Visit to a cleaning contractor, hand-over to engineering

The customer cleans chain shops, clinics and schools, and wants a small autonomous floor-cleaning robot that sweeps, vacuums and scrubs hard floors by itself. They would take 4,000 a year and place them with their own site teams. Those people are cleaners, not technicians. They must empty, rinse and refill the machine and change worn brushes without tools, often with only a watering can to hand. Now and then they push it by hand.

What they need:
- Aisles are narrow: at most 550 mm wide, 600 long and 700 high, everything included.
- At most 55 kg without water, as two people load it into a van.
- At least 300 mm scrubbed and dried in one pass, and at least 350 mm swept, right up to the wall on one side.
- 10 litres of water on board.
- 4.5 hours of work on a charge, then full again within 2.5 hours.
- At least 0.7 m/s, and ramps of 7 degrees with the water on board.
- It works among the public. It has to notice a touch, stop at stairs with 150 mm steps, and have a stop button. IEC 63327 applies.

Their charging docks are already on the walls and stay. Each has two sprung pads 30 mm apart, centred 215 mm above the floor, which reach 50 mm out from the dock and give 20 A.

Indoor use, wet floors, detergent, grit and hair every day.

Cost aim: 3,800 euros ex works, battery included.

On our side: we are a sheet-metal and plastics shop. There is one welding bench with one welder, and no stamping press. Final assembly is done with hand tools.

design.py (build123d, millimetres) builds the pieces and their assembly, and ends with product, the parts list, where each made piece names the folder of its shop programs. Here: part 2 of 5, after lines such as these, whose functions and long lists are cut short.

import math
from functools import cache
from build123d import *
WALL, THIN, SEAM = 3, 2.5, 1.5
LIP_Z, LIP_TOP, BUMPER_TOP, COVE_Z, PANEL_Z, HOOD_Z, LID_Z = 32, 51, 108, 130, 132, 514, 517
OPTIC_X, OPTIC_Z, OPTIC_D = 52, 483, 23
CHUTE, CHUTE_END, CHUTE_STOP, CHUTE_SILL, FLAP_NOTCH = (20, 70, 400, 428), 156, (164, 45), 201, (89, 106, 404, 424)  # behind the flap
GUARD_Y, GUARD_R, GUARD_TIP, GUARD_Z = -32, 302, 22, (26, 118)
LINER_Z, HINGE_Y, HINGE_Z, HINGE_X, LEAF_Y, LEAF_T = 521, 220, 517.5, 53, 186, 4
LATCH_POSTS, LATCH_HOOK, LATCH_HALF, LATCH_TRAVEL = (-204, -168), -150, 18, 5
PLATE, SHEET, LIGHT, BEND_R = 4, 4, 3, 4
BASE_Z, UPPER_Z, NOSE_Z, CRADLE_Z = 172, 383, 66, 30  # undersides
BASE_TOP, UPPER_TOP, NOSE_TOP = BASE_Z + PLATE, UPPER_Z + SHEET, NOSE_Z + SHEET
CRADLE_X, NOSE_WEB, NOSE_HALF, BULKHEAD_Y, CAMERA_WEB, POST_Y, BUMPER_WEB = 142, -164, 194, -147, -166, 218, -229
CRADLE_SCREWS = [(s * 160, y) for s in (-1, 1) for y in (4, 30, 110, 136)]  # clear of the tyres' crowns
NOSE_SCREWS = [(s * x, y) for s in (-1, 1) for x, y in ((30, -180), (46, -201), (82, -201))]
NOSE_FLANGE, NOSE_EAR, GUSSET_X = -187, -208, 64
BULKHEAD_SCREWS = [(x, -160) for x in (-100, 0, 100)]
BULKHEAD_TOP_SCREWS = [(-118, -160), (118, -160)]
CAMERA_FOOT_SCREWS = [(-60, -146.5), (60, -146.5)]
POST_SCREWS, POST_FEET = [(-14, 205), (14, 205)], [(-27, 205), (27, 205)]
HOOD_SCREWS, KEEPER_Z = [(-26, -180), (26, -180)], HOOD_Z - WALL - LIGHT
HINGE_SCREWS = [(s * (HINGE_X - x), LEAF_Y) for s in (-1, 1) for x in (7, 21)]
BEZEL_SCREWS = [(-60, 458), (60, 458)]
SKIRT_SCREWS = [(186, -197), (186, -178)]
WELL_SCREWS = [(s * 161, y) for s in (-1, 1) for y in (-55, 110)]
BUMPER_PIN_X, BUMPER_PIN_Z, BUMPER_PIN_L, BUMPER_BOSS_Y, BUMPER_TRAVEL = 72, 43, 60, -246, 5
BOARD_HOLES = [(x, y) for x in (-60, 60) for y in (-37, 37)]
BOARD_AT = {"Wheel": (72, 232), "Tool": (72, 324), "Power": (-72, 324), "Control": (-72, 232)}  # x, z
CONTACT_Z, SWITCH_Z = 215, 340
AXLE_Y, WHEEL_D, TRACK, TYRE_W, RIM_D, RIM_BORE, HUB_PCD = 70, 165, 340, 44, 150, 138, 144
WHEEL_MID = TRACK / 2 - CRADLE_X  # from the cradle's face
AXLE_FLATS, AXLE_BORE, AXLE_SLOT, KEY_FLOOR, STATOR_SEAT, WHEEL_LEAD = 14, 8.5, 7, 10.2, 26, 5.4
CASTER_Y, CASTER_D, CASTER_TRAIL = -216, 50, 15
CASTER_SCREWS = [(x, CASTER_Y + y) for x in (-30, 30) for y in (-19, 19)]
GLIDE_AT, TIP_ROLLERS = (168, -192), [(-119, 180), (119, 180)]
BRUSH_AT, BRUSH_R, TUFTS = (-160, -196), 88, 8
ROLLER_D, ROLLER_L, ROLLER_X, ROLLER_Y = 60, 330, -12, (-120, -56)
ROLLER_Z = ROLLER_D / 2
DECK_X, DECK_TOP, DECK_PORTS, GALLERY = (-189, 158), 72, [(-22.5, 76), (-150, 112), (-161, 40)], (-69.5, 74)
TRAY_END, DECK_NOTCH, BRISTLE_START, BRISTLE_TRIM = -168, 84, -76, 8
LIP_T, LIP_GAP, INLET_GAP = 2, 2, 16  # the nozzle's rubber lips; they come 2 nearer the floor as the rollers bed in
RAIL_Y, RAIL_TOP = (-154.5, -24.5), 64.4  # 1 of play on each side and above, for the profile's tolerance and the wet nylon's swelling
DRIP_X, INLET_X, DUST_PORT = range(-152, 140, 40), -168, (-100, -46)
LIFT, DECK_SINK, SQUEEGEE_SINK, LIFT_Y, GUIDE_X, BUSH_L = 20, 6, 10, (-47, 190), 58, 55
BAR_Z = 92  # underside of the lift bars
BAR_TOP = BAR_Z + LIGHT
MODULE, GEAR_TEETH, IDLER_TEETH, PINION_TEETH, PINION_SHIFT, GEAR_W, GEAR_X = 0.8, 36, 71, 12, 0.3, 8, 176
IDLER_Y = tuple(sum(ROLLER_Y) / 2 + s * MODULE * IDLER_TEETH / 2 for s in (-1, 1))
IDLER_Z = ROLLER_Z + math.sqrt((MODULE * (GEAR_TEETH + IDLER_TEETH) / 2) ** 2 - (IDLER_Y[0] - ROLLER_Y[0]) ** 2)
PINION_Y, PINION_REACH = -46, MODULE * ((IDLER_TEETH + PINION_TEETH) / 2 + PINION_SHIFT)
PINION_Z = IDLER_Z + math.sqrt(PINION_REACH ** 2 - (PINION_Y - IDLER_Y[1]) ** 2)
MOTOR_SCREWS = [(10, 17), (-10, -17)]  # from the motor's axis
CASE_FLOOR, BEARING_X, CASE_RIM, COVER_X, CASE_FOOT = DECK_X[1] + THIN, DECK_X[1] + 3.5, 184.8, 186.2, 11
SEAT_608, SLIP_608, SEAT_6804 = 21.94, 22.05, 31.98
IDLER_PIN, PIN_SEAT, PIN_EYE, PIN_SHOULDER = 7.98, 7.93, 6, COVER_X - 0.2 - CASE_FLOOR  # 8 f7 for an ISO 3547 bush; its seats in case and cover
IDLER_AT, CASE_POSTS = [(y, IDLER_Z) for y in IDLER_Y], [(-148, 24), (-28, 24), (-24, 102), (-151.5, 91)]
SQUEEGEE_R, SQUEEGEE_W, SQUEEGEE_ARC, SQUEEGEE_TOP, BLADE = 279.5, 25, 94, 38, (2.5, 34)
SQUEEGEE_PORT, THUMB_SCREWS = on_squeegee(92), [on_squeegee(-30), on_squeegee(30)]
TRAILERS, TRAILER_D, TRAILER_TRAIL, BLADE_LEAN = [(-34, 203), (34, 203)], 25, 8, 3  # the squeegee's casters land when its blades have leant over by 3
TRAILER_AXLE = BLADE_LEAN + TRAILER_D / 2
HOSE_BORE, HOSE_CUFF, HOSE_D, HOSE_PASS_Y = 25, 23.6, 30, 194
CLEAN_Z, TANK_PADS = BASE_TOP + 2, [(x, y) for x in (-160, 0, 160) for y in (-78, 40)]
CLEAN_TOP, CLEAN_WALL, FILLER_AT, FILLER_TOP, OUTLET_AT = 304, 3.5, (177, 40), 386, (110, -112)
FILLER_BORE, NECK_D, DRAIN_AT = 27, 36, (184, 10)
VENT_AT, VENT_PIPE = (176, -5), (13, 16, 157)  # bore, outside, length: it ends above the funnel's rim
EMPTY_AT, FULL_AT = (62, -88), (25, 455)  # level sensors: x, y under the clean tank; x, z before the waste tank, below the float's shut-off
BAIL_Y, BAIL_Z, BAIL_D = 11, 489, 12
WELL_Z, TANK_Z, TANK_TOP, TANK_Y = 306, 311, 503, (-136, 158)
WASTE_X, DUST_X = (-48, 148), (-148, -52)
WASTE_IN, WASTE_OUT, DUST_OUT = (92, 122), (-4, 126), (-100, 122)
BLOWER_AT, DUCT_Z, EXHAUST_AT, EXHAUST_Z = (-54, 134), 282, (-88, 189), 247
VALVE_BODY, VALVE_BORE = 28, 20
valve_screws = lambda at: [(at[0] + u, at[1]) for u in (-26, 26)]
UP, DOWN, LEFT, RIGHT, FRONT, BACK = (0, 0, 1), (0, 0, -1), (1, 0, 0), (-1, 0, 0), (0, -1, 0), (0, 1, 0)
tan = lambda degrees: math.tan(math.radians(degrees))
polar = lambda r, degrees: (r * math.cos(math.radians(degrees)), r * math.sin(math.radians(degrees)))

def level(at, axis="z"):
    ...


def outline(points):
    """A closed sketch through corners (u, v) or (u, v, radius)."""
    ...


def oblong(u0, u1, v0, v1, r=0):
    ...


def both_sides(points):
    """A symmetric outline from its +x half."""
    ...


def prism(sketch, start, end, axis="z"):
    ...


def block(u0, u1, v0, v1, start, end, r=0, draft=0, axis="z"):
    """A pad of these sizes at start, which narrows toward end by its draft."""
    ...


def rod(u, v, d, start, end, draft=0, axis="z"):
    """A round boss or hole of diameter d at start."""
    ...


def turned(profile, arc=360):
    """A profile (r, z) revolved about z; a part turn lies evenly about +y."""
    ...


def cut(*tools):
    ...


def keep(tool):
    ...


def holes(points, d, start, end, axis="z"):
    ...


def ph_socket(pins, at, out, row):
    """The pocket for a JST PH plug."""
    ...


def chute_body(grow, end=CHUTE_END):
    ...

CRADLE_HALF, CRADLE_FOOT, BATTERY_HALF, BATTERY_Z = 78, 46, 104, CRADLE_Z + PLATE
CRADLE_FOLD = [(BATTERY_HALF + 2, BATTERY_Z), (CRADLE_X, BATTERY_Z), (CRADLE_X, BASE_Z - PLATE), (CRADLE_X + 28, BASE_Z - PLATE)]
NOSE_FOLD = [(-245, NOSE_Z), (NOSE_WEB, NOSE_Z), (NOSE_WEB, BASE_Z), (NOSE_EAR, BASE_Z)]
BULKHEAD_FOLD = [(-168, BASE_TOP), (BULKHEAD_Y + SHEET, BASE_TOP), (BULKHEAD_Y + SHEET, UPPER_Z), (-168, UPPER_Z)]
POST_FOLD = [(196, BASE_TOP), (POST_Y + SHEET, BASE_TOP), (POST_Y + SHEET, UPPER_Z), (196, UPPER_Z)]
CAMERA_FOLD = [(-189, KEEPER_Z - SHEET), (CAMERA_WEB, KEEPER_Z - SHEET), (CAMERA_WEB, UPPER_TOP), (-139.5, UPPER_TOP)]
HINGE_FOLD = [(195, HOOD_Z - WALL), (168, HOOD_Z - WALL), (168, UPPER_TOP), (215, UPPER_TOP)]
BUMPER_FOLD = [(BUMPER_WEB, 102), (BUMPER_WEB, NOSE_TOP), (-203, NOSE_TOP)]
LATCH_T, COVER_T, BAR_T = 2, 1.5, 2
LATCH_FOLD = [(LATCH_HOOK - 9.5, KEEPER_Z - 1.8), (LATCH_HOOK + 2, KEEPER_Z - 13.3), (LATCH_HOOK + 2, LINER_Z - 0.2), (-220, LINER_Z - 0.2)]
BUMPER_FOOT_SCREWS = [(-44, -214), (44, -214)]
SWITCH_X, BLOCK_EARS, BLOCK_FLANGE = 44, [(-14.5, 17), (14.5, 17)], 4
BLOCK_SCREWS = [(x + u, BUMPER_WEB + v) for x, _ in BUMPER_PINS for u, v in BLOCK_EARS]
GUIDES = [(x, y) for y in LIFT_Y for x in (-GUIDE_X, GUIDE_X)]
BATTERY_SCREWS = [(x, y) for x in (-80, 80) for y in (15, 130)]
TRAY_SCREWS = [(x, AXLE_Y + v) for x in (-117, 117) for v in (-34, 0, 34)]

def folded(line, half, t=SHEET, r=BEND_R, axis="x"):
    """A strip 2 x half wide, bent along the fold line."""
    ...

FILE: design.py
def make_cradle():
    """One side of the battery's bay, which carries a wheel. Built on the left, about the axle."""
    about_axle = lambda points: [(x, y - AXLE_Y) for x, y in points if x > 0]
    half = AXLE_FLATS / 2 + 0.1
    with BuildPart() as part:
        add(folded(CRADLE_FOLD, CRADLE_HALF, PLATE, PLATE, "y"))
        keep(prism(both_sides([(CRADLE_FOOT, 0), (CRADLE_FOOT, 58, 10), (CRADLE_HALF, 150, 10), (CRADLE_HALF, 200)]), 0, 200, "x"))
        holes(about_axle(CRADLE_SCREWS), 4.5, BASE_Z - PLATE, BASE_Z)
        holes(about_axle(TRAY_SCREWS), 5, BATTERY_Z, BATTERY_Z + PLATE)
        cut(rod(0, WHEEL_D / 2, 16.3, 0, 150, axis="x") & block(0, 150, -half, half, 0, 150))
    return part.part


def make_battery_tray():
    """It ties the cradle's sides together, and comes out downward with the battery on it."""
    edge, (x, y) = CRADLE_X - 11, TIP_ROLLERS[1]
    with BuildPart() as part:
        add(prism(both_sides([(edge, AXLE_Y - CRADLE_HALF, 10), (edge, y + 11, 10), (x - 12, y + 11, 10), (x - 12, AXLE_Y + CRADLE_HALF, 3)]), CRADLE_Z, BATTERY_Z))
        holes(BATTERY_SCREWS + TRAY_SCREWS + TIP_ROLLERS, 5.5, CRADLE_Z, BATTERY_Z)
    return part.part


def make_nose_plate():
    brush_x, brush_y = BRUSH_AT
    flange = [(130, NOSE_WEB), (130, NOSE_FLANGE), (GUSSET_X + 26, NOSE_FLANGE, 3), (GUSSET_X + 26, NOSE_EAR, 5), (GUSSET_X - 26, NOSE_EAR, 5),
              (GUSSET_X - 26, NOSE_FLANGE, 3)]
    with BuildPart() as part:
        add(folded(NOSE_FOLD, 126))
        cut(block(-200, 200, -250, -176, NOSE_Z, NOSE_TOP), block(-200, 200, -250, -176, 150, BASE_TOP) - prism(both_sides(flange), 150, BASE_TOP))
        add(prism(both_sides([(88, -245, 5), (90, -226, 4), (104, -212, 4), (183, -212, 8), (NOSE_HALF, -198, 8), (NOSE_HALF, -172.5, 3), (131, -172.5, 2),
                              (131, -176)]), NOSE_Z, NOSE_TOP))
        holes([GLIDE_AT], 5.5, NOSE_Z, NOSE_TOP)
        holes(CASTER_SCREWS + BUMPER_FOOT_SCREWS + SKIRT_SCREWS, 4, NOSE_Z, NOSE_TOP)
        holes(BLOCK_SCREWS, 5, NOSE_Z, NOSE_TOP)
        holes([(brush_x + u, brush_y) for u in (-13, 13)], 3.4, NOSE_Z, NOSE_TOP)
        holes([BRUSH_AT], 12.3, NOSE_Z, NOSE_TOP)
        holes(NOSE_SCREWS, 5, BASE_Z - SHEET, BASE_Z)
    return part.part


def make_nose_gusset():
    """Welded into both folds of the nose, it leads a blow on bumper or caster up to the flange's front screws."""
    web, top = NOSE_WEB - SHEET, BASE_Z - SHEET
    with BuildPart() as part:
        add(prism([(-194, NOSE_TOP), (web - 6, NOSE_TOP), (web, NOSE_TOP + 6), (web, top - 6), (web - 6, top), (NOSE_EAR, top), (NOSE_EAR, top - 6, 3),
                   (-184, 106, 20), (-194, NOSE_TOP + 6, 3)], 0, SHEET))
    return part.part


def make_bulkhead():
    with BuildPart() as part:
        add(folded(BULKHEAD_FOLD, 128))
        add(block(-158, 158, 187, 371, BULKHEAD_Y, BULKHEAD_Y + SHEET, 16, axis="y"))  # the harnesses pass its round corners
        holes(BULKHEAD_SCREWS, 4.5, BASE_TOP, BASE_TOP + SHEET)
        holes(BULKHEAD_TOP_SCREWS, 4, UPPER_Z - SHEET, UPPER_Z)
        holes(BULKHEAD_SCREWS, 9, UPPER_Z - SHEET, UPPER_Z)  # for the driver
        holes([(x + u, z + v) for x, z in BOARD_AT.values() for u, v in BOARD_HOLES], 4.2, BULKHEAD_Y, BULKHEAD_Y + SHEET, "y")
    return part.part


def make_rear_post():
    with BuildPart() as part:
        add(folded(POST_FOLD, 36))
        holes(POST_FEET, 4.5, BASE_TOP, BASE_TOP + SHEET)
        holes(POST_FEET, 9, UPPER_Z - SHEET, UPPER_Z)  # for the driver
        holes(POST_SCREWS, 4, UPPER_Z - SHEET, UPPER_Z)
        holes([(-22, CONTACT_Z), (22, CONTACT_Z)], 3.4, POST_Y, POST_Y + SHEET, "y")
        holes([(0, CONTACT_Z)], 20, POST_Y, POST_Y + SHEET, "y")
        holes([(0, SWITCH_Z)], 16.2, POST_Y, POST_Y + SHEET, "y")  # 16 mm panel hole
    return part.part


CAMERA_SCREWS = [(x, z) for x in (-30, 30) for z in (445.7, OPTIC_Z)]
LEVEL_SCREWS = [(FULL_AT[0] + u, FULL_AT[1]) for u in (-11, 11)]


def make_camera_bracket():
    with BuildPart() as part:
        add(folded(CAMERA_FOLD, 70))
        holes(CAMERA_FOOT_SCREWS, 4.5, UPPER_TOP, UPPER_TOP + SHEET)
        holes(HOOD_SCREWS, 4, KEEPER_Z - SHEET, KEEPER_Z)
        holes(CAMERA_SCREWS + BEZEL_SCREWS + LEVEL_SCREWS, 3.4, CAMERA_WEB, CAMERA_WEB + SHEET, "y")
    return part.part


def make_hinge_bracket():
    with BuildPart() as part:
        add(folded(HINGE_FOLD, 52))
        holes(POST_SCREWS, 4.5, UPPER_TOP, UPPER_TOP + SHEET)
        holes(HINGE_SCREWS, 4, 505, HOOD_Z)
        cut(block(-16, 16, 180.5, 210, 505, HOOD_Z, 4), *[block(*sorted((s * 34, s * 70)), 190, 230, UPPER_Z, 400, 6) for s in (-1, 1)])
    return part.part


FRONT_SCREWS = [(x + u, 87) for x in (-SWITCH_X, 0, SWITCH_X) for u in (-8, 8)]


def make_bumper_bracket():
    with BuildPart() as part:
        add(folded(BUMPER_FOLD, 94, LIGHT, LIGHT))
        holes(BUMPER_FOOT_SCREWS, 4.5, NOSE_TOP, NOSE_TOP + LIGHT)
        holes(BLOCK_SCREWS, 6.5, NOSE_TOP, NOSE_TOP + LIGHT)
        holes(FRONT_SCREWS, 3.4, BUMPER_WEB, BUMPER_WEB + LIGHT, "y")
    return part.part


BLOCK_L, BLOCK_TOP, BLOCK_END = BUMPER_BOSS_Y + BUMPER_PIN_L - BUMPER_WEB, NOSE_Z - BUMPER_PIN_Z, 3.5


def block_slots():
    return [block(-half, half, -3.12, 3.12, face, face + way * (BLOCK_END + 1), 3, axis="y") for half, face, way in ((3.25, 0, 1), (4.7, BLOCK_L, -1))]


def make_bumper_guide():
    """It hangs under the nose and bears its pin in both end walls, in line with the bumper's lip. The rear slot lets the pin swing
    sideways, so a hit on a corner can't jam it."""
    ear = BLOCK_TOP - BLOCK_FLANGE
    with BuildPart() as part:
        add(prism(both_sides([(8.7, -7, 2), (9, ear), (20, ear), (20.1, BLOCK_TOP)]), 0, BLOCK_L, "y"))
        cut(block(-6, 6, BLOCK_END, BLOCK_L - BLOCK_END, BLOCK_TOP, -4, 1, 0.6))
        cut(*block_slots())
        holes(BLOCK_EARS, 5.3, ear, BLOCK_TOP)
    return part.part


def make_squeegee_carrier():
    with BuildPart() as part:
        add(prism(both_sides([(68, 180, 8), (68, 203, 8), (42, 256, 8)]), SQUEEGEE_TOP, SQUEEGEE_TOP + LIGHT))
        holes(GUIDES[2:] + THUMB_SCREWS + TRAILERS, 5.5, SQUEEGEE_TOP, SQUEEGEE_TOP + LIGHT)
    return part.part


def make_lid_latch():
    with BuildPart() as part:
        add(folded(LATCH_FOLD, LATCH_HALF, LATCH_T, LATCH_T))
        fillet(part.edges().filter_by(Axis.Z).group_by(Axis.Y)[0], 3)
        with BuildSketch(level(LINER_Z)):
            with Locations([(0, y - LATCH_TRAVEL / 2) for y in LATCH_POSTS]):
                SlotOverall(6 + LATCH_TRAVEL, 6.3, rotation=90)
        extrude(amount=-3, mode=Mode.SUBTRACT)
    return part.part


def make_latch_keeper():
    """Clamped between hood and camera bracket, it leads the hook's pull into the frame."""
    with BuildPart() as part:
        add(block(-60, 60, CAMERA_FOLD[0][0], LATCH_HOOK - LATCH_TRAVEL, KEEPER_Z, KEEPER_Z + LIGHT, 4))
        holes(HOOD_SCREWS, 4.5, KEEPER_Z, KEEPER_Z + LIGHT)
    return part.part


def revolved(profile):
    """A turned piece from its profile (r, z)."""
    with BuildPart() as part:
        revolve(Plane.XZ * Face(outline(profile)), Axis.Z)
    return part.part


def ring(bore, d, length):
    return revolved(oblong(bore / 2, d / 2, 0, length))


GUARD_NECK = BASE_Z - GUARD_Z[1] - 0.2
GUARD_PIN = [(2.1, -13), (2.1, -10), (2.5, -10), (2.5, 0), (6, 0), (6, -GUARD_NECK), (3.5, -GUARD_NECK), (3.5, -GUARD_NECK - 2.7), (6, -GUARD_NECK - 2.7), (6, -60)]


def make_guard_pin():
    return revolved([(0, -14.26), *GUARD_PIN, (0, -60)])


# ---- Hub motor. z runs outward from the cradle's face.
HUB_HALF, HUB_SEAT = TYRE_W / 2 - 3, 9  # from the wheel's middle to the rim's end and to each bearing
AXLE = [(7, -20), (8, -19), (8, 3), (9.7, 3), (10, 3.3), (10, WHEEL_MID - HUB_SEAT), (11.5, WHEEL_MID - HUB_SEAT), (11.5, WHEEL_MID - 8),
        (STATOR_SEAT / 2, WHEEL_MID - 8), (STATOR_SEAT / 2, WHEEL_MID + 8), (11.5, WHEEL_MID + 8), (11.5, WHEEL_MID + HUB_SEAT),
        (10, WHEEL_MID + HUB_SEAT), (10, WHEEL_MID + 16), (9.5, WHEEL_MID + 16.5)]
LEAD_SLOT, BORE_END = (WHEEL_MID - 8, WHEEL_MID + 8), WHEEL_MID + 2
LEAD_EXIT = (30, 4)  # on the stator: r, z
HUB_BOLTS = [polar(HUB_PCD / 2, 60 * k) for k in range(6)]


def make_axle():
    """M16 x 1.5 with flats. The lead passes through its bore and a slot in the stator's keyway, so the seal's track is unbroken."""
    half, bore = AXLE_SLOT / 2, AXLE_BORE / 2
    with BuildPart() as part:
        add(turned([(0, BORE_END + bore / tan(59)), (bore, BORE_END), (bore, AXLE[0][1]), *AXLE, (0, AXLE[-1][1])]))
        cut(*[block(*sorted((s * AXLE_FLATS / 2, s * 12)), -12, 12, -21, 0) for s in (-1, 1)])
        cut(block(-half, half, KEY_FLOOR, 15, 0, 50), block(-half, half, *LEAD_SLOT, 0, 15, half, axis="y"))
    return part.part


def make_rim():
    r, bore = RIM_D / 2, RIM_BORE / 2
    with BuildPart() as part:
        add(turned(oblong(bore, r, -HUB_HALF, HUB_HALF)))
        for side in (-1, 1):
            holes(HUB_BOLTS, 3, side * HUB_HALF, side * (HUB_HALF - 6.5))
            holes(HUB_BOLTS, 2.5, side * HUB_HALF, side * (HUB_HALF - 8.5))
    return part.part


def make_hub_cover(stock=0):
    """Outer face on z = 0. Seats for a 6804 bearing and a 28 mm seal; stock is what the die leaves for the lathe."""
    pilot, lean = RIM_BORE / 2 - 0.02, stock / 2
    with BuildPart() as part:
        add(turned([(14 - stock, 0), (RIM_D / 2 + lean, 0), (RIM_D / 2 + stock, 3 + stock), (pilot + stock + lean, 3 + stock), (pilot + stock, 5.5),
                    (pilot - 0.5 + stock, 6), (pilot - 3, 6), (pilot - 3.3, 3, 1),
                    (19.8, 3, 1.5), (19.3, 13), (16.4 - stock, 13), (SEAT_6804 / 2 - stock, 12.6), (SEAT_6804 / 2 - stock - lean, 6 + stock),
                    (14 - stock - lean, 6 + stock)]))
        add([block(19, 67, -1.3, 1.3, 2.9, 5.5, draft=4).rotate(Axis.Z, 60 * k + 30) for k in range(6)])
        if not stock:
            holes(HUB_BOLTS, 3.4, 0, 3)
    return part.part


def make_tyre():
    return revolved([(RIM_D / 2 + 0.05, -TYRE_W / 2), (WHEEL_D / 2, -TYRE_W / 2, 5), (WHEEL_D / 2, TYRE_W / 2, 5), (RIM_D / 2 + 0.05, TYRE_W / 2)])


def make_stator():
    """The lead lies in an open notch of the hub while the stator goes onto its seat, and is then fed through the axle."""
    bore, half = STATOR_SEAT / 2 + 0.03, AXLE_SLOT / 2
    with BuildPart() as part:
        add(turned([(bore, -8), (22, -8), (22, -2), (40, -2), (40, -15), (58, -15), (58, -11), (64.5, -11), (64.5, 11), (58, 11), (58, 15), (40, 15), (40, 2), (22, 2),
                    (22, 8), (bore, 8)]))
        cut(*[block(44, 66, -1, 1, -16, 16).rotate(Axis.Z, 20 * k) for k in range(18)], block(-half, half, 0, LEAD_EXIT[0], 0.5, 8))
        add(block(0.05 - half, half - 0.05, KEY_FLOOR + 0.2, 14, -8, 0))  # key
        add(block(-5, 5, LEAD_EXIT[0], 41, 2, 8))  # lead exit
        add(block(-5, 5, -30, -21, 2, 8))  # encoder head
    return part.part


def make_magnet_ring():
    return revolved(oblong(65, RIM_BORE / 2 - 0.03, -12, 12))


def make_encoder_ring():
    return revolved([(19.35, 13), (19.55, 9), (28, 9), (28, 13)])


# ---- Caster
def make_caster_plate():
    with BuildPart() as part:
        add(block(-37, 37, -26, 26, NOSE_Z - 3, NOSE_Z, 6))
        add(rod(0, 0, 36, NOSE_Z - 9, NOSE_Z - 3))
        holes([(x, y - CASTER_Y) for x, y in CASTER_SCREWS], 4.8, 60, NOSE_Z)
        cut(rod(0, 0, 12.1, 55, 62), rod(0, 0, 20.1, 61.95, 64.05))
    return part.part


def make_caster_fork():
    with BuildPart() as part:
        add([rod(0, 0, 34, 52.5, NOSE_Z - 9), rod(0, 0, 12, 55, 62), rod(0, 0, 20, 62, 64)])
        add(prism([(-14, 53), (CASTER_TRAIL - 9, 16, 6), (CASTER_TRAIL + 12, 16, 6), (15, 53)], -4.5, 4.5, "x"))
        holes([(CASTER_TRAIL, CASTER_D / 2)], 8.1, -5, 5, "x")
    return part.part


def make_caster_wheel():
    half = [(0, 19), (CASTER_D / 2, 19, 4), (CASTER_D / 2, 4.7, 4), (4, 4.7)]
    return revolved(half + [(r, -z, *rest) for r, z, *rest in reversed(half)])


def make_glide():
    return revolved([(0, -9), (2.5, -9), (2.5, 0), (8, 0), (8, -24), (17, -26), (17, -52, 2), (8, -52), (5, -58, 5), (0, -58)])


def make_tip_roller():
    """It clears the foot of an 8 degree ramp, and catches the robot if it rears further."""
    return revolved([(0, -8), (2.5, -8), (2.5, 0), (10, 0), (10, -10, 1.5), (6, -10), (3.5, -14, 3), (0, -14)])


# ---- Side brush
TUFT_ROOT, TUFT_SLOPE = (15.5, 21), 19
TUFT_PLACES = [Rot(0, 0, 360 / TUFTS * k + 25) * Location((TUFT_ROOT[0], 0, TUFT_ROOT[1]), (0, 90 + TUFT_SLOPE, 0)) for k in range(TUFTS)]
hexagon = lambda flats: [polar(flats / math.sqrt(3), 60 * k) for k in range(6)]


def make_brush_hub(drilled=True):
    with BuildPart() as part:
        add(turned([(0, 44), (7, 44), (7.3, 31), (19.7, 29, 2), (20, 14), (15.8, 14), (15.5, 26.5), (7.3, 28), (7, 19), (5.05, 19), (5.05, 22), (0, 22)]))
        cut(Solid.make_loft([level(21) * outline(hexagon(8.05)), level(45) * outline(hexagon(8.55))], ruled=True))  # 8 mm hexagon drive
        if drilled:
            cut(*[place * rod(0, 0, 4, -1.5, 8) for place in TUFT_PLACES])
    return part.part


def make_tuft():
    """The bristles' ends are bent flat by the floor."""
    knee = (TUFT_ROOT[1] - 0.45) / math.sin(math.radians(TUFT_SLOPE))
    along, up = polar(BRUSH_R - TUFT_ROOT[0] - polar(knee, TUFT_SLOPE)[0], TUFT_SLOPE)
    line = [(0, 0), (0, knee - 11), (-up, knee - 11 + along)]
    bristle = prism([(u + 0.4, v) for u, v in line] + [(u - 0.4, v) for u, v in reversed(line)], -0.25, 0.25, "y")
    with BuildPart() as part:
        Cylinder(1.97, 12, align=(Align.CENTER, Align.CENTER, Align.MIN))
        add([Location((0, 0.62 * k, 11), (-2.2 * k, 0, 0)) * bristle for k in (-2.5, -1.5, -0.5, 0.5, 1.5, 2.5)])
    return part.part


def make_brush_motor():
    with BuildPart() as part:
        add([block(-17, 30, -15, 15, 0, 32, 8), rod(0, 18, 28, 30, 70, axis="x"), rod(0, 0, 12, -3, 0)])
        holes([(0, 0)], 8.1, -3, 20)
        holes([(-13, 0), (13, 0)], 3, 0, 6)
        ph_socket(*SOCKETS["Brush motor"])
    return part.part


def make_brush_shaft():
    with BuildPart() as part:
        add([rod(0, 0, 8, -5, 20), prism(hexagon(8), 22 - NOSE_TOP, -4)])
    return part.part


# ---- Roller deck
def deck_section():
    """Track for the cassette below, shelf for the tray above, a water gallery and three screw ports."""
    with BuildSketch() as sketch:
        add(Face(outline([(-158, 26, 1), (-155.5, 26, 1), (-155.5, 45, 1), (-149, 45, 1), (-149, 48, 1), (-155.5, 48, 0.4), (-155.5, 65.4, 0.4), (-97.5, 65.4, 2),
                          (-97.5, 73, 1), (-100, 73, 1), (-100, 68.5, 0.4),
                          (-155.5, 68.5, 0.4), (-155.5, 105, 1), (-79.5, 105, 18), (-79.5, 69, 3), (-26, 69, 1), (-26, 65.4, 1), (-20.5, 65.4, 0.4), (-20.5, 48, 0.4),
                          (-27, 48, 1), (-27, 45, 1), (-20.5, 45, 1),
                          (-20.5, 26, 1), (-18, 26, 1), (-18, 80, 4), (-27, 80, 4), (-27, DECK_TOP, 1), (-64.5, DECK_TOP, 1), (-64.5, 81, 1), (-76.5, 81, 1),
                          (-76.5, 108, 21), (-145.5, 108, 1), (-145.5, 116, 4),
                          (-154.5, 116, 4), (-154.5, 108, 1), (-158, 108, 2), (-158, 44.5, 1), (-165, 44.5, 4), (-165, 35.5, 4), (-158, 35.5, 1)])))
        with Locations(DECK_PORTS):
            Circle(1.65, mode=Mode.SUBTRACT)
        with Locations(GALLERY):
            Circle(2.1, mode=Mode.SUBTRACT)
    return sketch.sketch.face()


def make_deck():
    right, left = DECK_X
    with BuildPart() as part:
        extrude(level(right, "x") * deck_section(), left - right, dir=(1, 0, 0))
        holes(DECK_PORTS, 4, left - 10, left, "x")
        holes(DECK_PORTS[:1], 4, right, right + 10, "x")
        cut(block(right, TRAY_END, -170, -60, DECK_NOTCH, 120))
        cut(rod(*GALLERY, 5, right, right + 8, axis="x"), rod(*GALLERY, 5, left - 8, left, axis="x"), rod(INLET_X, GALLERY[0], 5, 76.5, 82),
            rod(INLET_X, GALLERY[0], 4.2, GALLERY[1], 82))
        holes([(x, GALLERY[0]) for x in DRIP_X], 1.2, 68, GALLERY[1])
        holes(GUIDES[:2], 5.5, 68, DECK_TOP)
        holes([DUST_PORT], VALVE_BORE, 68, DECK_TOP)
        holes(valve_screws(DUST_PORT), 4.5, 68, DECK_TOP)
    return part.part


DECK_WALLS, DECK_EDGE = (-156.75, -19.25), 26  # middles and lower edge of the profile's walls
DECK_SEAL = [(-99.8, 73), (-97.5, 73), (-97.5, 68.8), (-79.5, 68.8), (-79.5, 105, 18), (-99.8, 105)]


def make_deck_skirt():
    """Bonded over the deck's edges, it makes a nozzle of the roller chamber: air and litter enter under the front lip, over the whole width."""
    left, half = DECK_X[1], LIP_T / 2
    with BuildPart() as part:
        for y, gap in zip(DECK_WALLS, (INLET_GAP, LIP_GAP)):
            section = both_sides([(half, gap), (half, DECK_EDGE - 2), (2.8, DECK_EDGE - 2), (2.8, DECK_EDGE + 8), (1.1, DECK_EDGE + 8), (1.1, DECK_EDGE)])
            add(prism([(y + u, z) for u, z in section], *DECK_X, "x"))
        add([block(left - LIP_T, left, DECK_WALLS[0], back, LIP_GAP, top) for back, top in ((DECK_WALLS[1], CASE_FOOT + 3), (-148, INLET_GAP + 6))])
    return part.part


def make_deck_seal():
    """It shuts the throat behind the tray at the hatch end."""
    with BuildPart() as part:
        extrude(Face(outline(DECK_SEAL)), 12, dir=(0, 0, 1))
    return part.part


APRON_X, APRON_Y, APRON_TOP = ROLLER_X - ROLLER_L / 2 - 4.3, (-153, -23), 44.5
APRON_NOTCH = [(14, APRON_TOP), (14, ROLLER_Z - 14, 13.9), (-14, ROLLER_Z - 14, 13.9), (-14, APRON_TOP)]  # round a bearing's boss
APRON = [(APRON_Y[0], APRON_TOP), (APRON_Y[0], 14), (-130, 6), (-104, LIP_GAP), (APRON_Y[1], LIP_GAP), (APRON_Y[1], APRON_TOP),
         *[(y + u, *rest) for y in reversed(ROLLER_Y) for u, *rest in APRON_NOTCH]]


def make_cassette_apron():
    """The nozzle's end wall at the hatch. Its lower edge rises over the side brush's bristles."""
    with BuildPart() as part:
        extrude(Face(outline(APRON)), LIP_T, dir=UP)
    return part.part


def roller_slot(y):
    return prism([(y - 9.4, ROLLER_Z - 9.5, 9.3), (y + 9.4, ROLLER_Z - 9.5, 9.3), (y + 10.4, 66), (y - 10.4, 66)], DECK_X[1] - 8, DECK_X[1] + 4, "x")


def make_cassette(bored=True):
    """Two rails, a bearing wall with the pull, and a wall that cradles the rollers' driven ends."""
    right, left = ROLLER_X - ROLLER_L / 2 - 1.5, ROLLER_X + ROLLER_L / 2 + 1.5
    with BuildPart() as part:
        add([block(DECK_X[0], DECK_X[1], y, y + 3, 48, RAIL_TOP, draft=0.6) for y in RAIL_Y])
        for x in (right - 3, left):
            add([block(x, x + 3, RAIL_Y[0] + 1, RAIL_Y[1] + 2, 48, RAIL_TOP, draft=0.6), block(x, x + 3, -142, -28, 48, 15, draft=0.6)])
        add(block(right - 2.7, right - 0.3, -96.5, -27, RAIL_TOP - 1, 68.2, draft=0.6))  # shuts the gap under the deck's roof
        add(block(right - 21, right - 1, -112, -64, 48, 51, 5))
        add([block(DECK_X[0], right - 1, y - 1.2, y + 1.2, 50, RAIL_TOP, draft=0.6) for y in (-105, -71)])  # these bear on the latch
        cut(block(right - 17, right - 7, -101, -75, 47, 52, 4))
        for y in ROLLER_Y:
            add(rod(y, ROLLER_Z, 28, right - 1, right - 9, 1, "x"))
            cut(rod(y, ROLLER_Z, SLIP_608 if bored else SLIP_608 - 1, right - 2, right - 10, 0 if bored else -1, "x"),
                rod(y, ROLLER_Z, 19, right - 1.5, right - 3, axis="x"), rod(y, ROLLER_Z, 8.6, right + 1, right - 3, axis="x"))  # splash and hair guard
            cut(roller_slot(y))
    return part.part


def make_roller(rows):
    """Bristle rows, trimmed where the side brush passes under them, or a cloth sleeve; an M6 insert at one end, and at the other a crossed
    socket whose pointed teeth turn the roller onto the drive pin."""
    half, r = ROLLER_L / 2, ROLLER_D / 2
    with BuildPart() as part:
        add(turned([(0, 13 - half), (3, 13 - half), (3, -half), (17 if rows else r, -half), (17 if rows else r, half), (9, half), (9, half + 4.3), (4.05, half + 4.3),
                    (4.05, half - 12), (0, half - 12)]))
        slot = prism(both_sides([(1.7, half - 6), (1.7, half - 1.5), (5.8, half + 4.5)]), -9, 9, "x") & rod(0, 0, 15, half - 7, half + 5)
        cut(slot, slot.rotate(Axis.Z, 90))
        if rows:
            row = prism([(16, -1.5), (r - 0.15, -3), (r - 0.15, 3), (16, 1.5)], -half, half) - block(r - BRISTLE_TRIM, r, -4, 4, -half, BRISTLE_START - ROLLER_X)
            add([row.rotate(Axis.Z, 360 / rows * k) for k in range(rows)])
    return part.part


def make_debris_tray():
    with BuildPart() as part:
        add(block(TRAY_END, DECK_X[1], -155.2, -100.2, 104.5, 68.5, 4, 1))
        add(block(DECK_X[0], TRAY_END + 1.5, -109, -106.5, 104.5, 70, draft=0.6))  # grip
        cut(block(TRAY_END + 2, DECK_X[1] - 2, -153.2, -102.2, 104.5, 70.5, 2, 1), block(TRAY_END + 8, DECK_X[1] - 8, -106, -95, 105, 84, draft=3))
    return part.part


def make_cassette_latch():
    """Swung down onto the cassette's pull, it bars cassette and tray."""
    with BuildPart() as part:
        add(prism([(6, 6, 5.9), (-98, 6, 3), (-98, -25, 3), (-20, -25, 3), (6, -4, 5)], 0, BAR_T))
        holes([(0, 0)], 4.3, 0, BAR_T)
    return part.part


def gear_room(grow):
    """The outline that wraps the gear train."""
    wheels = [(Vector(y, z), MODULE * (teeth / 2 + 1) + (4 if teeth == PINION_TEETH else 1.3)) for y, z, teeth, _ in (*GEARS, IDLERS[1], PINION, IDLERS[0])]
    pairs = list(zip(wheels, wheels[1:] + wheels[:1]))
    outs = [Vector(*polar(1, math.degrees(math.atan2((q - p).Y, (q - p).X) - math.acos((r - s) / (q - p).length)))) for (p, r), (q, s) in pairs]
    edges = []
    for ((p, r), (q, s)), before, out in zip(pairs, outs[-1:] + outs, outs):
        edges += [Edge.make_three_point_arc(*[p + way * (r + grow) for way in (before, (before + out).normalized(), out)]),
                  Edge.make_line(p + out * (r + grow), q + out * (s + grow))]
    return Wire(edges)


def make_gear_case(bored=True):
    """The cover seats on four posts, which set the squeeze of its gasket."""
    wall = lambda foot, rim: Solid.make_loft([level(CASE_FLOOR, "x") * gear_room(foot), level(CASE_RIM, "x") * gear_room(rim)], ruled=True)
    with BuildPart() as part:
        add(prism([(-166, 46, 3), (-166, 34, 3), (-158, 32, 3), (-158, CASE_FOOT, 3), (-16, CASE_FOOT, 3), (-16, 128, 16), (-66, 128, 10),
                   (-76, 119, 10), (-158, 119, 6), (-158, 48, 3)], DECK_X[1], CASE_FLOOR, "x"))
        add(wall(2.3, 2) - wall(0, 0.3))
        for y in ROLLER_Y:
            add(rod(y, ROLLER_Z, 27.5, CASE_FLOOR, BEARING_X + 14, 1, "x"))
            cut(rod(y, ROLLER_Z, SEAT_608 if bored else SEAT_608 - 1, BEARING_X, CASE_RIM, 0 if bored else -1, "x"),
                rod(y, ROLLER_Z, 19, DECK_X[1], BEARING_X, axis="x"))  # two 608 bearings behind a 12 x 19 lip seal
        for at in IDLER_AT:
            add(rod(*at, 14, CASE_FLOOR, GEAR_X - 0.2, 1, "x"))
            cut(rod(*at, PIN_SEAT if bored else PIN_SEAT - 0.6, GEAR_X, CASE_FLOOR, 0 if bored else 1, "x"))
        for at in CASE_POSTS:
            add([rod(*at, 11.5, CASE_FLOOR, GEAR_X - 0.2, 1, "x"), rod(*at, 8, GEAR_X - 0.2, COVER_X, 0.6, "x")])
            cut(rod(*at, 6.5, DECK_X[1], GEAR_X - 2.5, 1, "x"), rod(*at, 2.5, COVER_X, COVER_X - 10, 0.6, "x"))
        holes(DECK_PORTS + [(PINION_Y + u, PINION_Z + v) for u, v in MOTOR_SCREWS], 4.5, DECK_X[1], CASE_FLOOR, "x")
        holes([(PINION_Y, PINION_Z)], 18.1, DECK_X[1], CASE_FLOOR, "x")
    return part.part


def make_gear_cover():
    """It carries the outer ends of the idlers' pins, and keeps them in by their shoulders."""
    with BuildPart() as part:
        add([prism(gear_room(2), 0, COVER_T), prism([(-156, CASE_FOOT, 10), (-18, CASE_FOOT, 10), (-18, 108, 6), (-156, 95, 4)], 0, COVER_T)])
        holes(CASE_POSTS, 3.4, 0, COVER_T)
        holes(IDLER_AT, PIN_EYE, 0, COVER_T)
    return part.part


def make_gear_gasket():
    with BuildPart() as part:
        extrude(Face(gear_room(2), [gear_room(-2)]), GASKET, dir=(0, 0, 1))
    return part.part


BACKLASH = 0.15


def involute(teeth, shift=0):
    """A spur gear's outline, 20 degrees, with a tooth on +x."""
    pitch = MODULE * teeth / 2
    base, root, tip = pitch * math.cos(math.radians(20)), pitch + MODULE * (shift - 1.25), pitch + MODULE * (shift + 1)
    unwound = lambda r: math.tan(a := math.acos(min(base / r, 1))) - a
    half = lambda r: math.degrees((MODULE * (math.pi / 2 + 2 * shift * tan(20)) - BACKLASH) / (2 * pitch) + unwound(pitch) - unwound(r))
    radii, edges = (root, (root + tip) / 2, tip), []
    for k in range(teeth):
        a = 360 / teeth * k
        rise, fall = [polar(r, a - half(r)) for r in radii], [polar(r, a + half(r)) for r in reversed(radii)]
        edges += [Edge.make_three_point_arc(*rise), Edge.make_line(rise[2], fall[0]), Edge.make_three_point_arc(*fall),
                  Edge.make_line(fall[2], polar(root, a + 360 / teeth - half(root)))]
    return Wire(edges)


def meshed(driver, follower):
    """The follower's angle at which a gap faces the driver's tooth; each is (y, z, teeth), the driver with its angle."""
    toward = math.degrees(math.atan2(follower[1] - driver[1], follower[0] - driver[0]))
    return (*follower, toward + 180 + (180 + (toward - driver[3]) * driver[2]) / follower[2])


PINION = (PINION_Y, PINION_Z, PINION_TEETH, 0)
REAR_IDLER = meshed(PINION, (IDLER_Y[1], IDLER_Z, IDLER_TEETH))
IDLERS = [meshed(REAR_IDLER, (IDLER_Y[0], IDLER_Z, IDLER_TEETH)), REAR_IDLER]
GEARS = [meshed(idler, (y, ROLLER_Z, GEAR_TEETH)) for idler, y in zip(IDLERS, ROLLER_Y)]
SHAFT_FLAT, SHAFT_PIN, JOURNAL = 3.3, -11.5, 8.009  # tight in the 608 bearings
DRIVE_SHAFT = [(3, -18.5), (4, -17.5), (4, -4), (5.6, -4), (6, -3.5), (6, 0), (JOURNAL / 2, 0), (JOURNAL / 2, 22.5), (3, 22.5), (3, 23.3), (4, 23.3), (4, 24.2), (3.7, 24.5)]
MOTOR_SHAFT, PINION_BORE, PINION_X, IDLER_HUB, IDLER_BUSH = 8, 5, GEAR_X - 1, 14, 10
gear_bore = lambda: rod(0, 0, 8.05, -30, 40) & block(-5, SHAFT_FLAT + 0.03, -5, 5, -30, 40)
idler_bore = lambda stock=0: rod(0, 0, IDLER_BUSH - 2 * stock, -30, 40)
PIN_SPIGOT, PIN_L = PIN_EYE - 0.1, PIN_SHOULDER + 2.5


def make_roller_gear():
    with BuildPart() as part:
        add([prism(involute(GEAR_TEETH), 0, GEAR_W), rod(0, 0, 12, 0, BEARING_X + 14 - GEAR_X, 10)])
        cut(gear_bore())
    return part.part


def make_idler(stock=0):
    """Its bush runs on a hardened pin. The bore is ground to H7 after hardening."""
    with BuildPart() as part:
        add(prism(involute(IDLER_TEETH), 0, GEAR_W))
        cut(*[turned([(9, face), (9.4, floor), (23.6, floor), (24, face)]) for face, floor in ((0, 2), (GEAR_W, GEAR_W - 2))])
        add(rod(0, 0, IDLER_HUB, GEAR_W, COVER_X - GEAR_X - 0.2))
        cut(idler_bore(stock))
    return part.part

def make_idler_pin():
    """It is shut in between the floor of its seat and the gear cover."""
    r, spigot = IDLER_PIN / 2, PIN_SPIGOT / 2
    return revolved([(0, 0), (r - 0.5, 0), (r, 0.5), (r, PIN_SHOULDER - 0.3), (r - 0.3, PIN_SHOULDER), (spigot, PIN_SHOULDER), (spigot, PIN_L - 0.5),
                     (spigot - 0.5, PIN_L), (0, PIN_L)])


def make_pinion():
    with BuildPart() as part:
        add(prism(involute(PINION_TEETH, PINION_SHIFT), 0, GEAR_W + 2))
        holes([(0, 0)], PINION_BORE, 0, GEAR_W + 2)
    return part.part


def make_drive_shaft():
    with BuildPart() as part:
        add(turned([(0, DRIVE_SHAFT[0][1]), *DRIVE_SHAFT, (0, DRIVE_SHAFT[-1][1])]))
        cut(block(SHAFT_FLAT, 5, -5, 5, 14, 27))
        holes([(0, SHAFT_PIN)], 2.98, -5, 5, "x")
    return part.part


def make_roller_motor():
    bore = MOTOR_SHAFT / 2 + 0.06
    with BuildPart() as part:
        add(turned([(bore, 2), (9, 2), (9, 0), (28.5, 0, 1), (28.5, -76, 3), (0, -76), (0, -66), (15.5, -66), (15.5, -10), (bore, -10)]))
        holes(MOTOR_SCREWS, 4, -8, 0)
        add(block(-24, -8, 14, 27, -30, -14, 2))  # lead exit
    return part.part


def make_roller_rotor():
    """The shaft keeps its full diameter up to the pinion."""
    seat, shaft, shoulder = PINION_BORE / 2 - 0.015, MOTOR_SHAFT / 2, PINION_X - DECK_X[1]
    return revolved([(0, 27), (seat, 27), (seat, shoulder), (shaft, shoulder), (shaft, -10.05), (15, -10.05), (15, -65.95), (0, -65.95)])


# ---- Lifts. An actuator moves only its bar. The tool's two rods slide through the bar and hang on it by clips, so that a lowered
# tool floats on the floor: the deck by its weight of about 45 N, the squeegee by two springs and its weight, about 30 N, on its blades and two casters.
def make_lift():
    """z = 0 is the base's underside."""
    with BuildPart() as part:
        add([block(-21, 21, -21, 21, -44, 0, 5), block(-34, 34, -10, 10, -4, 0, 4), rod(0, 0, 20, -55, -44)])  # NEMA 17 body
        cut(rod(0, 0, 10.1, -55, -30), rod(0, 0, 14.2, -12 - LIFT - SQUEEGEE_SINK, -4))
        holes([(-28, 0), (28, 0)], 4.5, -4, 0)
        ph_socket(*SOCKETS["Lift"])
    return part.part


def make_lift_rod():
    top = BASE_Z - BAR_TOP - 4 - LIFT
    return revolved([(0, 9), (2.5, 9), (2.5, 0), (5, 0), (5, top - 8), (7, top - 8), (7, top), (0, top)])


def make_lift_bar():
    with BuildPart() as part:
        add(block(-GUIDE_X - 9.5, GUIDE_X + 9.5, -10, 10, 0, LIGHT, 8))
        holes([(0, 0)], 5.5, 0, LIGHT)
        holes([(-GUIDE_X, 0), (GUIDE_X, 0)], 10.5, 0, LIGHT)
    return part.part


ROD_D, ROD_TOP = 9.98, BASE_Z + SQUEEGEE_SINK + 1  # a rod fills its bushing in its lowest place, and rises through the base
ROD_CLIP = (8, 16, 1)  # DIN 6799 clip: groove, outside, thickness
DECK_FLOAT, SQUEEGEE_FLOAT = BAR_Z - 2.75 - DECK_TOP, BASE_Z - BUSH_L - BAR_TOP - ROD_CLIP[2] + SQUEEGEE_SINK


def guide_rod(foot):
    r, top, clip, groove = ROD_D / 2, ROD_TOP - foot, BAR_TOP + ROD_CLIP[2] - foot, ROD_CLIP[0] / 2
    return revolved([(0, 13.26), (2.1, 12), (2.1, 9), (2.5, 9), (2.5, 0), (r, 0), (r, clip - 1.1), (groove, clip - 1.1), (groove, clip), (r, clip), (r, top - 1),
                     (r - 1, top), (0, top)])


def make_guide_rod():
    return guide_rod(DECK_TOP)


def make_squeegee_rod():
    return guide_rod(SQUEEGEE_TOP + LIGHT)


def make_guide_bush():
    with BuildPart() as part:
        add([rod(0, 0, 19, -BUSH_L, 0), block(-12.5, 12.5, -20, 20, -6, 0, 10)])
        holes([(0, 0)], 10.02, -BUSH_L, 0)
        holes([(0, -14.5), (0, 14.5)], 4.5, -6, 0)
    return part.part


# ---- Squeegee. Built about the centre of its arc.
def squeegee_arc(points, less=0):
    return turned([(SQUEEGEE_R + u, *rest) for u, *rest in points], SQUEEGEE_ARC - less)


def about_arc(points):
    return [(x, y - GUARD_Y) for x, y in points]


BLADE_SEAT, BLADE_KEY = SQUEEGEE_W / 2 - THIN, (3, 29)  # the key's width and lower end
END_SEAL, CORE_SHORT = (15.6, SQUEEGEE_TOP - 3), 1.2  # width and height; degrees
CORE_ENDS = [Rot(0, 0, -s * (SQUEEGEE_ARC - CORE_SHORT) / 2) * Location((0, SQUEEGEE_R), 90 - 90 * s) for s in (1, -1)]  # x points out of each end


def make_squeegee_body():
    half, top = SQUEEGEE_W / 2, SQUEEGEE_TOP
    port = about_arc([SQUEEGEE_PORT])[0]
    with BuildPart() as part:
        add(squeegee_arc(both_sides([(BLADE_SEAT - 0.2, top - 3), (BLADE_SEAT, 16), (half + 0.5, 16), (half + 0.2, top)])))
        add([block(-BLADE_KEY[0] / 2, BLADE_KEY[0] / 2, *sorted(SQUEEGEE_R + s * (BLADE_SEAT + u) for u in (-2, 1)), top - 2.9, BLADE_KEY[1], draft=0.6)
             for s in (-1, 1)])
        add(rod(*port, HOSE_BORE, top, top + 16, 0.6))
        cut(rod(*port, HOSE_BORE - 5, top, top + 16, -0.6), rod(*port, HOSE_BORE - 6, top - 3, top))
        holes(about_arc(THUMB_SCREWS), 5.5, top - 3, top)
    return part.part


def make_squeegee_core():
    """Drawn up between the blades, it wedges them against the body."""
    half, top = BLADE_SEAT - BLADE[0], SQUEEGEE_TOP - 3
    with BuildPart() as part:
        add(squeegee_arc(both_sides([(half - 2.1, top - 2.5), (half - 1.8, 19), (half + 0.6, 19), (half + 0.35, top)]), CORE_SHORT))
        add([end * block(-2, 0.3, 0.5 - half, half - 0.5, top, 19, draft=0.6) for end in CORE_ENDS])
        add([rod(*at, 12, top - 1, top - 9, 1) for at in about_arc(THUMB_SCREWS)])
        holes(about_arc(THUMB_SCREWS), 6, top - 9, top)
        cut(turned(oblong(SQUEEGEE_R - 5, SQUEEGEE_R + 5, top - 3, top + 1), 6).rotate(Axis.Z, -math.degrees(math.asin(SQUEEGEE_PORT[0] / SQUEEGEE_R))))
    return part.part


BLADE_NOTCHES, NOTCH = range(-40, 41, 10), (4, 6)


def blade_strip(seat, notches=()):
    with BuildPart() as part:
        add(squeegee_arc(oblong(seat, seat + BLADE[0], 0, BLADE[1])))
        cut(block(-BLADE_KEY[0] / 2, BLADE_KEY[0] / 2, 250, 300, BLADE_KEY[1], 40),
            *[block(-NOTCH[0] / 2, NOTCH[0] / 2, 250, 300, -1, NOTCH[1]).rotate(Axis.Z, a) for a in notches])
    return part.part


def make_front_blade():
    return blade_strip(-BLADE_SEAT, BLADE_NOTCHES)


def make_rear_blade():
    return blade_strip(BLADE_SEAT - BLADE[0])


def make_end_seal():
    """It shuts the suction channel between the blades' tips, down to the floor."""
    with BuildPart() as part:
        with BuildSketch():
            Rectangle(*END_SEAL)
        extrude(amount=BLADE[0])
    return part.part


def make_trailer_stem():
    return revolved([(0, -6.5), (2.5, -6.5), (2.5, 0), (9, 0), (9, -2), (6, -2), (6, -6), (8, -6), (8, -8), (0, -8)])


def make_trailer_fork():
    """z = 0 is the carrier's underside."""
    axle = TRAILER_AXLE - SQUEEGEE_TOP
    with BuildPart() as part:
        add(prism([(-9, -2), (-9, -6), (TRAILER_TRAIL - 2, axle - 5, 4), (TRAILER_TRAIL + 6, axle - 5, 4), (9, -2)], -10.5, 10.5, "x"))
        cut(block(-8.5, 8.5, -20, 20, -40, -5.95), rod(0, 0, 12.1, -7, 0))
        add(rod(TRAILER_TRAIL, axle, 4, -9, 9, axis="x"))
    return part.part


def make_trailer_wheel():
    half = [(2.05, 8.4), (4, 8.4), (4, 6), (TRAILER_D / 2, 6, 3)]
    return revolved(half + [(r, -z, *rest) for r, z, *rest in reversed(half)])


def hose(x, corners):
    """A suction hose in the plane at x, through corners (y, z, radius)."""
    way = Wire([e for e in outline([*corners, (-500, 0)]).edges() if min(v.X for v in e.vertices()) > -499])
    with BuildPart() as part:
        with BuildSketch(level(corners[0][1])):
            with Locations((x, corners[0][0])):
                Circle(HOSE_D / 2)
                Circle(HOSE_CUFF / 2, mode=Mode.SUBTRACT)
        sweep(path=level(x, "x") * way)
    return part.part


def make_waste_hose():
    y = SQUEEGEE_PORT[1]
    return hose(WASTE_IN[0], [(y, SQUEEGEE_TOP + 1), (y, 74, 30), (HOSE_PASS_Y, 98, 30), (HOSE_PASS_Y, 182, 36), (WASTE_IN[1], 240, 36),
                              (WASTE_IN[1], WELL_Z - VALVE_BODY - 1)])


# ---- Tanks and ducts
def clean_body(inset):
    corners = [(-172, -140, 32), (172, -140, 32), (201, -40, 80), (207, 50, 80), (182, 142, 25), (128, 142, 14), (128, 102, 10), (50, 102, 14), (20, 84, 14),
               (-128, 84, 12), (-128, 142, 14), (-182, 142, 25), (-207, 50, 80), (-201, -40, 80)]
    edge = outline(corners).offset_2d(-inset) if inset else outline(corners)
    (x, y), r = DUST_PORT, HOSE_D / 2 + 5 + inset
    shafts = [block(x - r, 9 + inset - GUIDE_X, y - r, y + r, 0, 400, r - 1), rod(*GUIDES[1], 30 + 2 * inset, 0, 400)]  # for the dust hose and the deck's rods
    body = prism(edge, CLEAN_Z + inset, CLEAN_TOP - inset) - shafts
    body = body.fillet(9 - inset, body.edges().group_by(Axis.Z)[0] + body.edges().group_by(Axis.Z)[-1])
    r, root = NECK_D / 2 - inset, CLEAN_TOP - inset
    return body + Pos(*FILLER_AT) * turned([(0, root - 5), (18.2, root - 5), (18.2, root), (r, root, inset), (r, FILLER_TOP - inset), (0, FILLER_TOP - inset)])


def make_clean_tank():
    with BuildPart() as part:
        add(clean_body(0))
        cut(clean_body(CLEAN_WALL))
        holes([FILLER_AT], FILLER_BORE, FILLER_TOP - 6, FILLER_TOP)
        holes([VENT_AT], 20, CLEAN_TOP - 6, CLEAN_TOP)
        holes([OUTLET_AT, DRAIN_AT], 20, CLEAN_Z, CLEAN_Z + 6)
    return part.part


def make_vent_pipe():
    return ring(*VENT_PIPE)


FUNNEL = ((152, 205.5), (10, 80), UPPER_TOP, 445, 6)
funnel_window = lambda: chute_body(THIN - 0.1, CHUTE_SILL - 3)


def make_filler_funnel():
    """It stands on the upper frame and seals round the chute's sleeve. Its rim is higher than the chute's sides, so a full tank backs up into
    the open chute and spills outside."""
    with BuildPart() as part:
        add([tub(*FUNNEL, 0), rod(*FILLER_AT, FILLER_BORE + 0.8, UPPER_TOP, FILLER_TOP - 14, 1)])
        cut(tub(*FUNNEL, 2), funnel_window())
        cut(rod(*FILLER_AT, FILLER_BORE - 3, UPPER_TOP + 3, FILLER_TOP - 14, 1))
    return part.part


def tub(x, y, z0, z1, r, inset):
    """An open tub's body, with these sizes at its rim."""
    body = block(x[0] + inset, x[1] - inset, y[0] + inset, y[1] - inset, z1 + inset, z0 + inset, r - inset, 1)
    return body.fillet(4 - inset, body.edges().group_by(Axis.Z)[0])


WELL = ((DUST_X[0] - 2, WASTE_X[1] + 2), (TANK_Y[0] - 2, TANK_Y[1] + 2), WELL_Z, UPPER_TOP + WALL, 41)
WASTE, DUST = (WASTE_X, TANK_Y, TANK_Z, TANK_TOP, 39), (DUST_X, TANK_Y, TANK_Z, TANK_TOP, 39)
DUCT = ((-122, 18), (102, 154), DUCT_Z, WELL_Z, 20)
PORTS = [DUST_PORT, DUST_OUT, WASTE_IN, WASTE_OUT]
WASTE_PIPES, DUST_PIPES = [(WASTE_IN, 482), (WASTE_OUT, 484)], [(DUST_PORT, 345), (DUST_OUT, 335)]
BLOWER_SCREWS = [(BLOWER_AT[0] + u, BLOWER_AT[1]) for u in (-55, 55)]


def duct_tongue(inset, draft):
    """It locates the duct for welding."""
    x, y, *_, r = DUCT
    return block(x[0] + inset, x[1] - inset, y[0] + inset, y[1] - inset, WELL_Z, WELL_Z - 2, r - inset, draft)


def make_tank_well():
    floor = WELL_Z + THIN
    with BuildPart() as part:
        add(tub(*WELL, 0))
        add([block(*sorted((x * 0.9, x * 1.05)), y - 16, y + 16, UPPER_TOP, UPPER_TOP + WALL, 4) for x, y in WELL_SCREWS])
        cut(tub(*WELL, THIN))
        add(rod(*DUST_PORT, HOSE_BORE, WELL_Z, WELL_Z - 20, 0.6))
        add(duct_tongue(THIN + 0.3, 3) - duct_tongue(THIN + 1.8, -3))
        holes(valve_screws(WASTE_IN), 4.5, WELL_Z, floor)
        add([rod(*at, 43, floor, TANK_Z) - rod(*at, 39, floor, TANK_Z) for at in PORTS + [(0, -95), (100, -95)]])  # seal seats and rests
        cut(*[rod(*at, HOSE_BORE - 4.5, floor, WELL_Z - 20, 0.6) for at in PORTS])
        holes(WELL_SCREWS, 5, UPPER_TOP, UPPER_TOP + WALL)  # with room for the shrinkage's scatter
    return part.part


def tank(sizes, pipes):
    with BuildPart() as part:
        add(tub(*sizes, 0))
        cut(tub(*sizes, WALL))
        for at, top in pipes:
            add(rod(*at, HOSE_BORE, top, TANK_Z + 1, -0.6))
            cut(rod(*at, HOSE_BORE - 4.5, top, TANK_Z, -0.6))
    return part.part


BAIL_HALF = (WASTE_X[1] - WASTE_X[0]) / 2 - WALL - 0.4


def make_waste_tank(drilled=True):
    with BuildPart() as part:
        add(tank(WASTE, WASTE_PIPES))
        if drilled:
            holes([(BAIL_Y, BAIL_Z)], 4.2, *WASTE_X, "x")
    return part.part


def make_tank_handle():
    """A bar across the waste tank, over its centre of gravity and above the water."""
    end = [(0, BAIL_HALF - 13), (1.65, BAIL_HALF - 12), (1.65, BAIL_HALF - 9), (2, BAIL_HALF - 9), (2, BAIL_HALF), (BAIL_D / 2, BAIL_HALF)]
    return revolved(end + [(r, -z) for r, z in reversed(end)])


def make_dust_tank():
    return tank(DUST, DUST_PIPES)


GASKET, COVER_Z, PORT_SEAL = 2, TANK_TOP + 1.4, (25, 38.6, 3.5)


def cover_grip(x, inset):
    middle = sum(x) / 2
    return [block(middle - 26 - inset, middle + 26 + inset, y - inset, y + 24 + inset, COVER_Z + THIN - inset, COVER_Z - 12 - inset, 6 + inset, 3) for y in (BAIL_Y - 36, BAIL_Y + 12)]


def tank_cover(x):
    rim = lambda inset, draft: block(x[0] + inset, x[1] - inset, TANK_Y[0] + inset, TANK_Y[1] - inset, COVER_Z, COVER_Z - 8, 39 - inset, draft)
    with BuildPart() as part:
        add(block(x[0] - 1.5, x[1] + 1.5, TANK_Y[0] - 1.5, TANK_Y[1] + 1.5, COVER_Z, COVER_Z + THIN, 40.5))
        add([rim(3.3, 2) - rim(5.5, -1), *cover_grip(x, THIN)])
        add([block(x[0] + 4.5, x[1] - 4.5, y - 0.9, y + 0.9, COVER_Z, COVER_Z - 7.5, draft=1) for y in (-96, -64, -33, BAIL_Y, 53)])
        cut(*cover_grip(x, 0))
    return part.part


def make_waste_cover():
    """A hood over the inlet pipe turns the stream down into the basket, and a baffle keeps spray from the float."""
    x, y = WASTE_IN
    hood = lambda inset, draft: block(x - 21 + inset, x + 21 - inset, y - 36 + inset, y + 18 - inset, COVER_Z, WASTE_PIPES[0][1] - 8, 16 - inset, draft)
    with BuildPart() as part:
        add(tank_cover(WASTE_X))
        add([hood(0, 0.6) - hood(2, -0.6), block(37, 39, 58, 148, COVER_Z, COVER_Z - 34, draft=0.6)])
    return part.part


def make_dust_cover():
    return tank_cover(DUST_X)


def gasket_outlines(x):
    u, v = (x[1] - x[0]) / 2, (TANK_Y[1] - TANK_Y[0]) / 2
    return [oblong(-u - grow, u + grow, -v - grow, v + grow, 39 + grow) for grow in (1.5, -3.2)]


def gasket(x):
    outer, inner = gasket_outlines(x)
    with BuildPart() as part:
        extrude(Face(outline(outer), [outline(inner)]), GASKET, dir=(0, 0, 1))
    return part.part


def make_waste_gasket():
    return gasket(WASTE_X)


def make_dust_gasket():
    return gasket(DUST_X)


def make_port_seal():
    return ring(*PORT_SEAL)


BASKET = ((WASTE_IN[0] - 34, WASTE_IN[0] + 34), (WASTE_IN[1] - 60, WASTE_IN[1] + 24), 440, 488, 14)
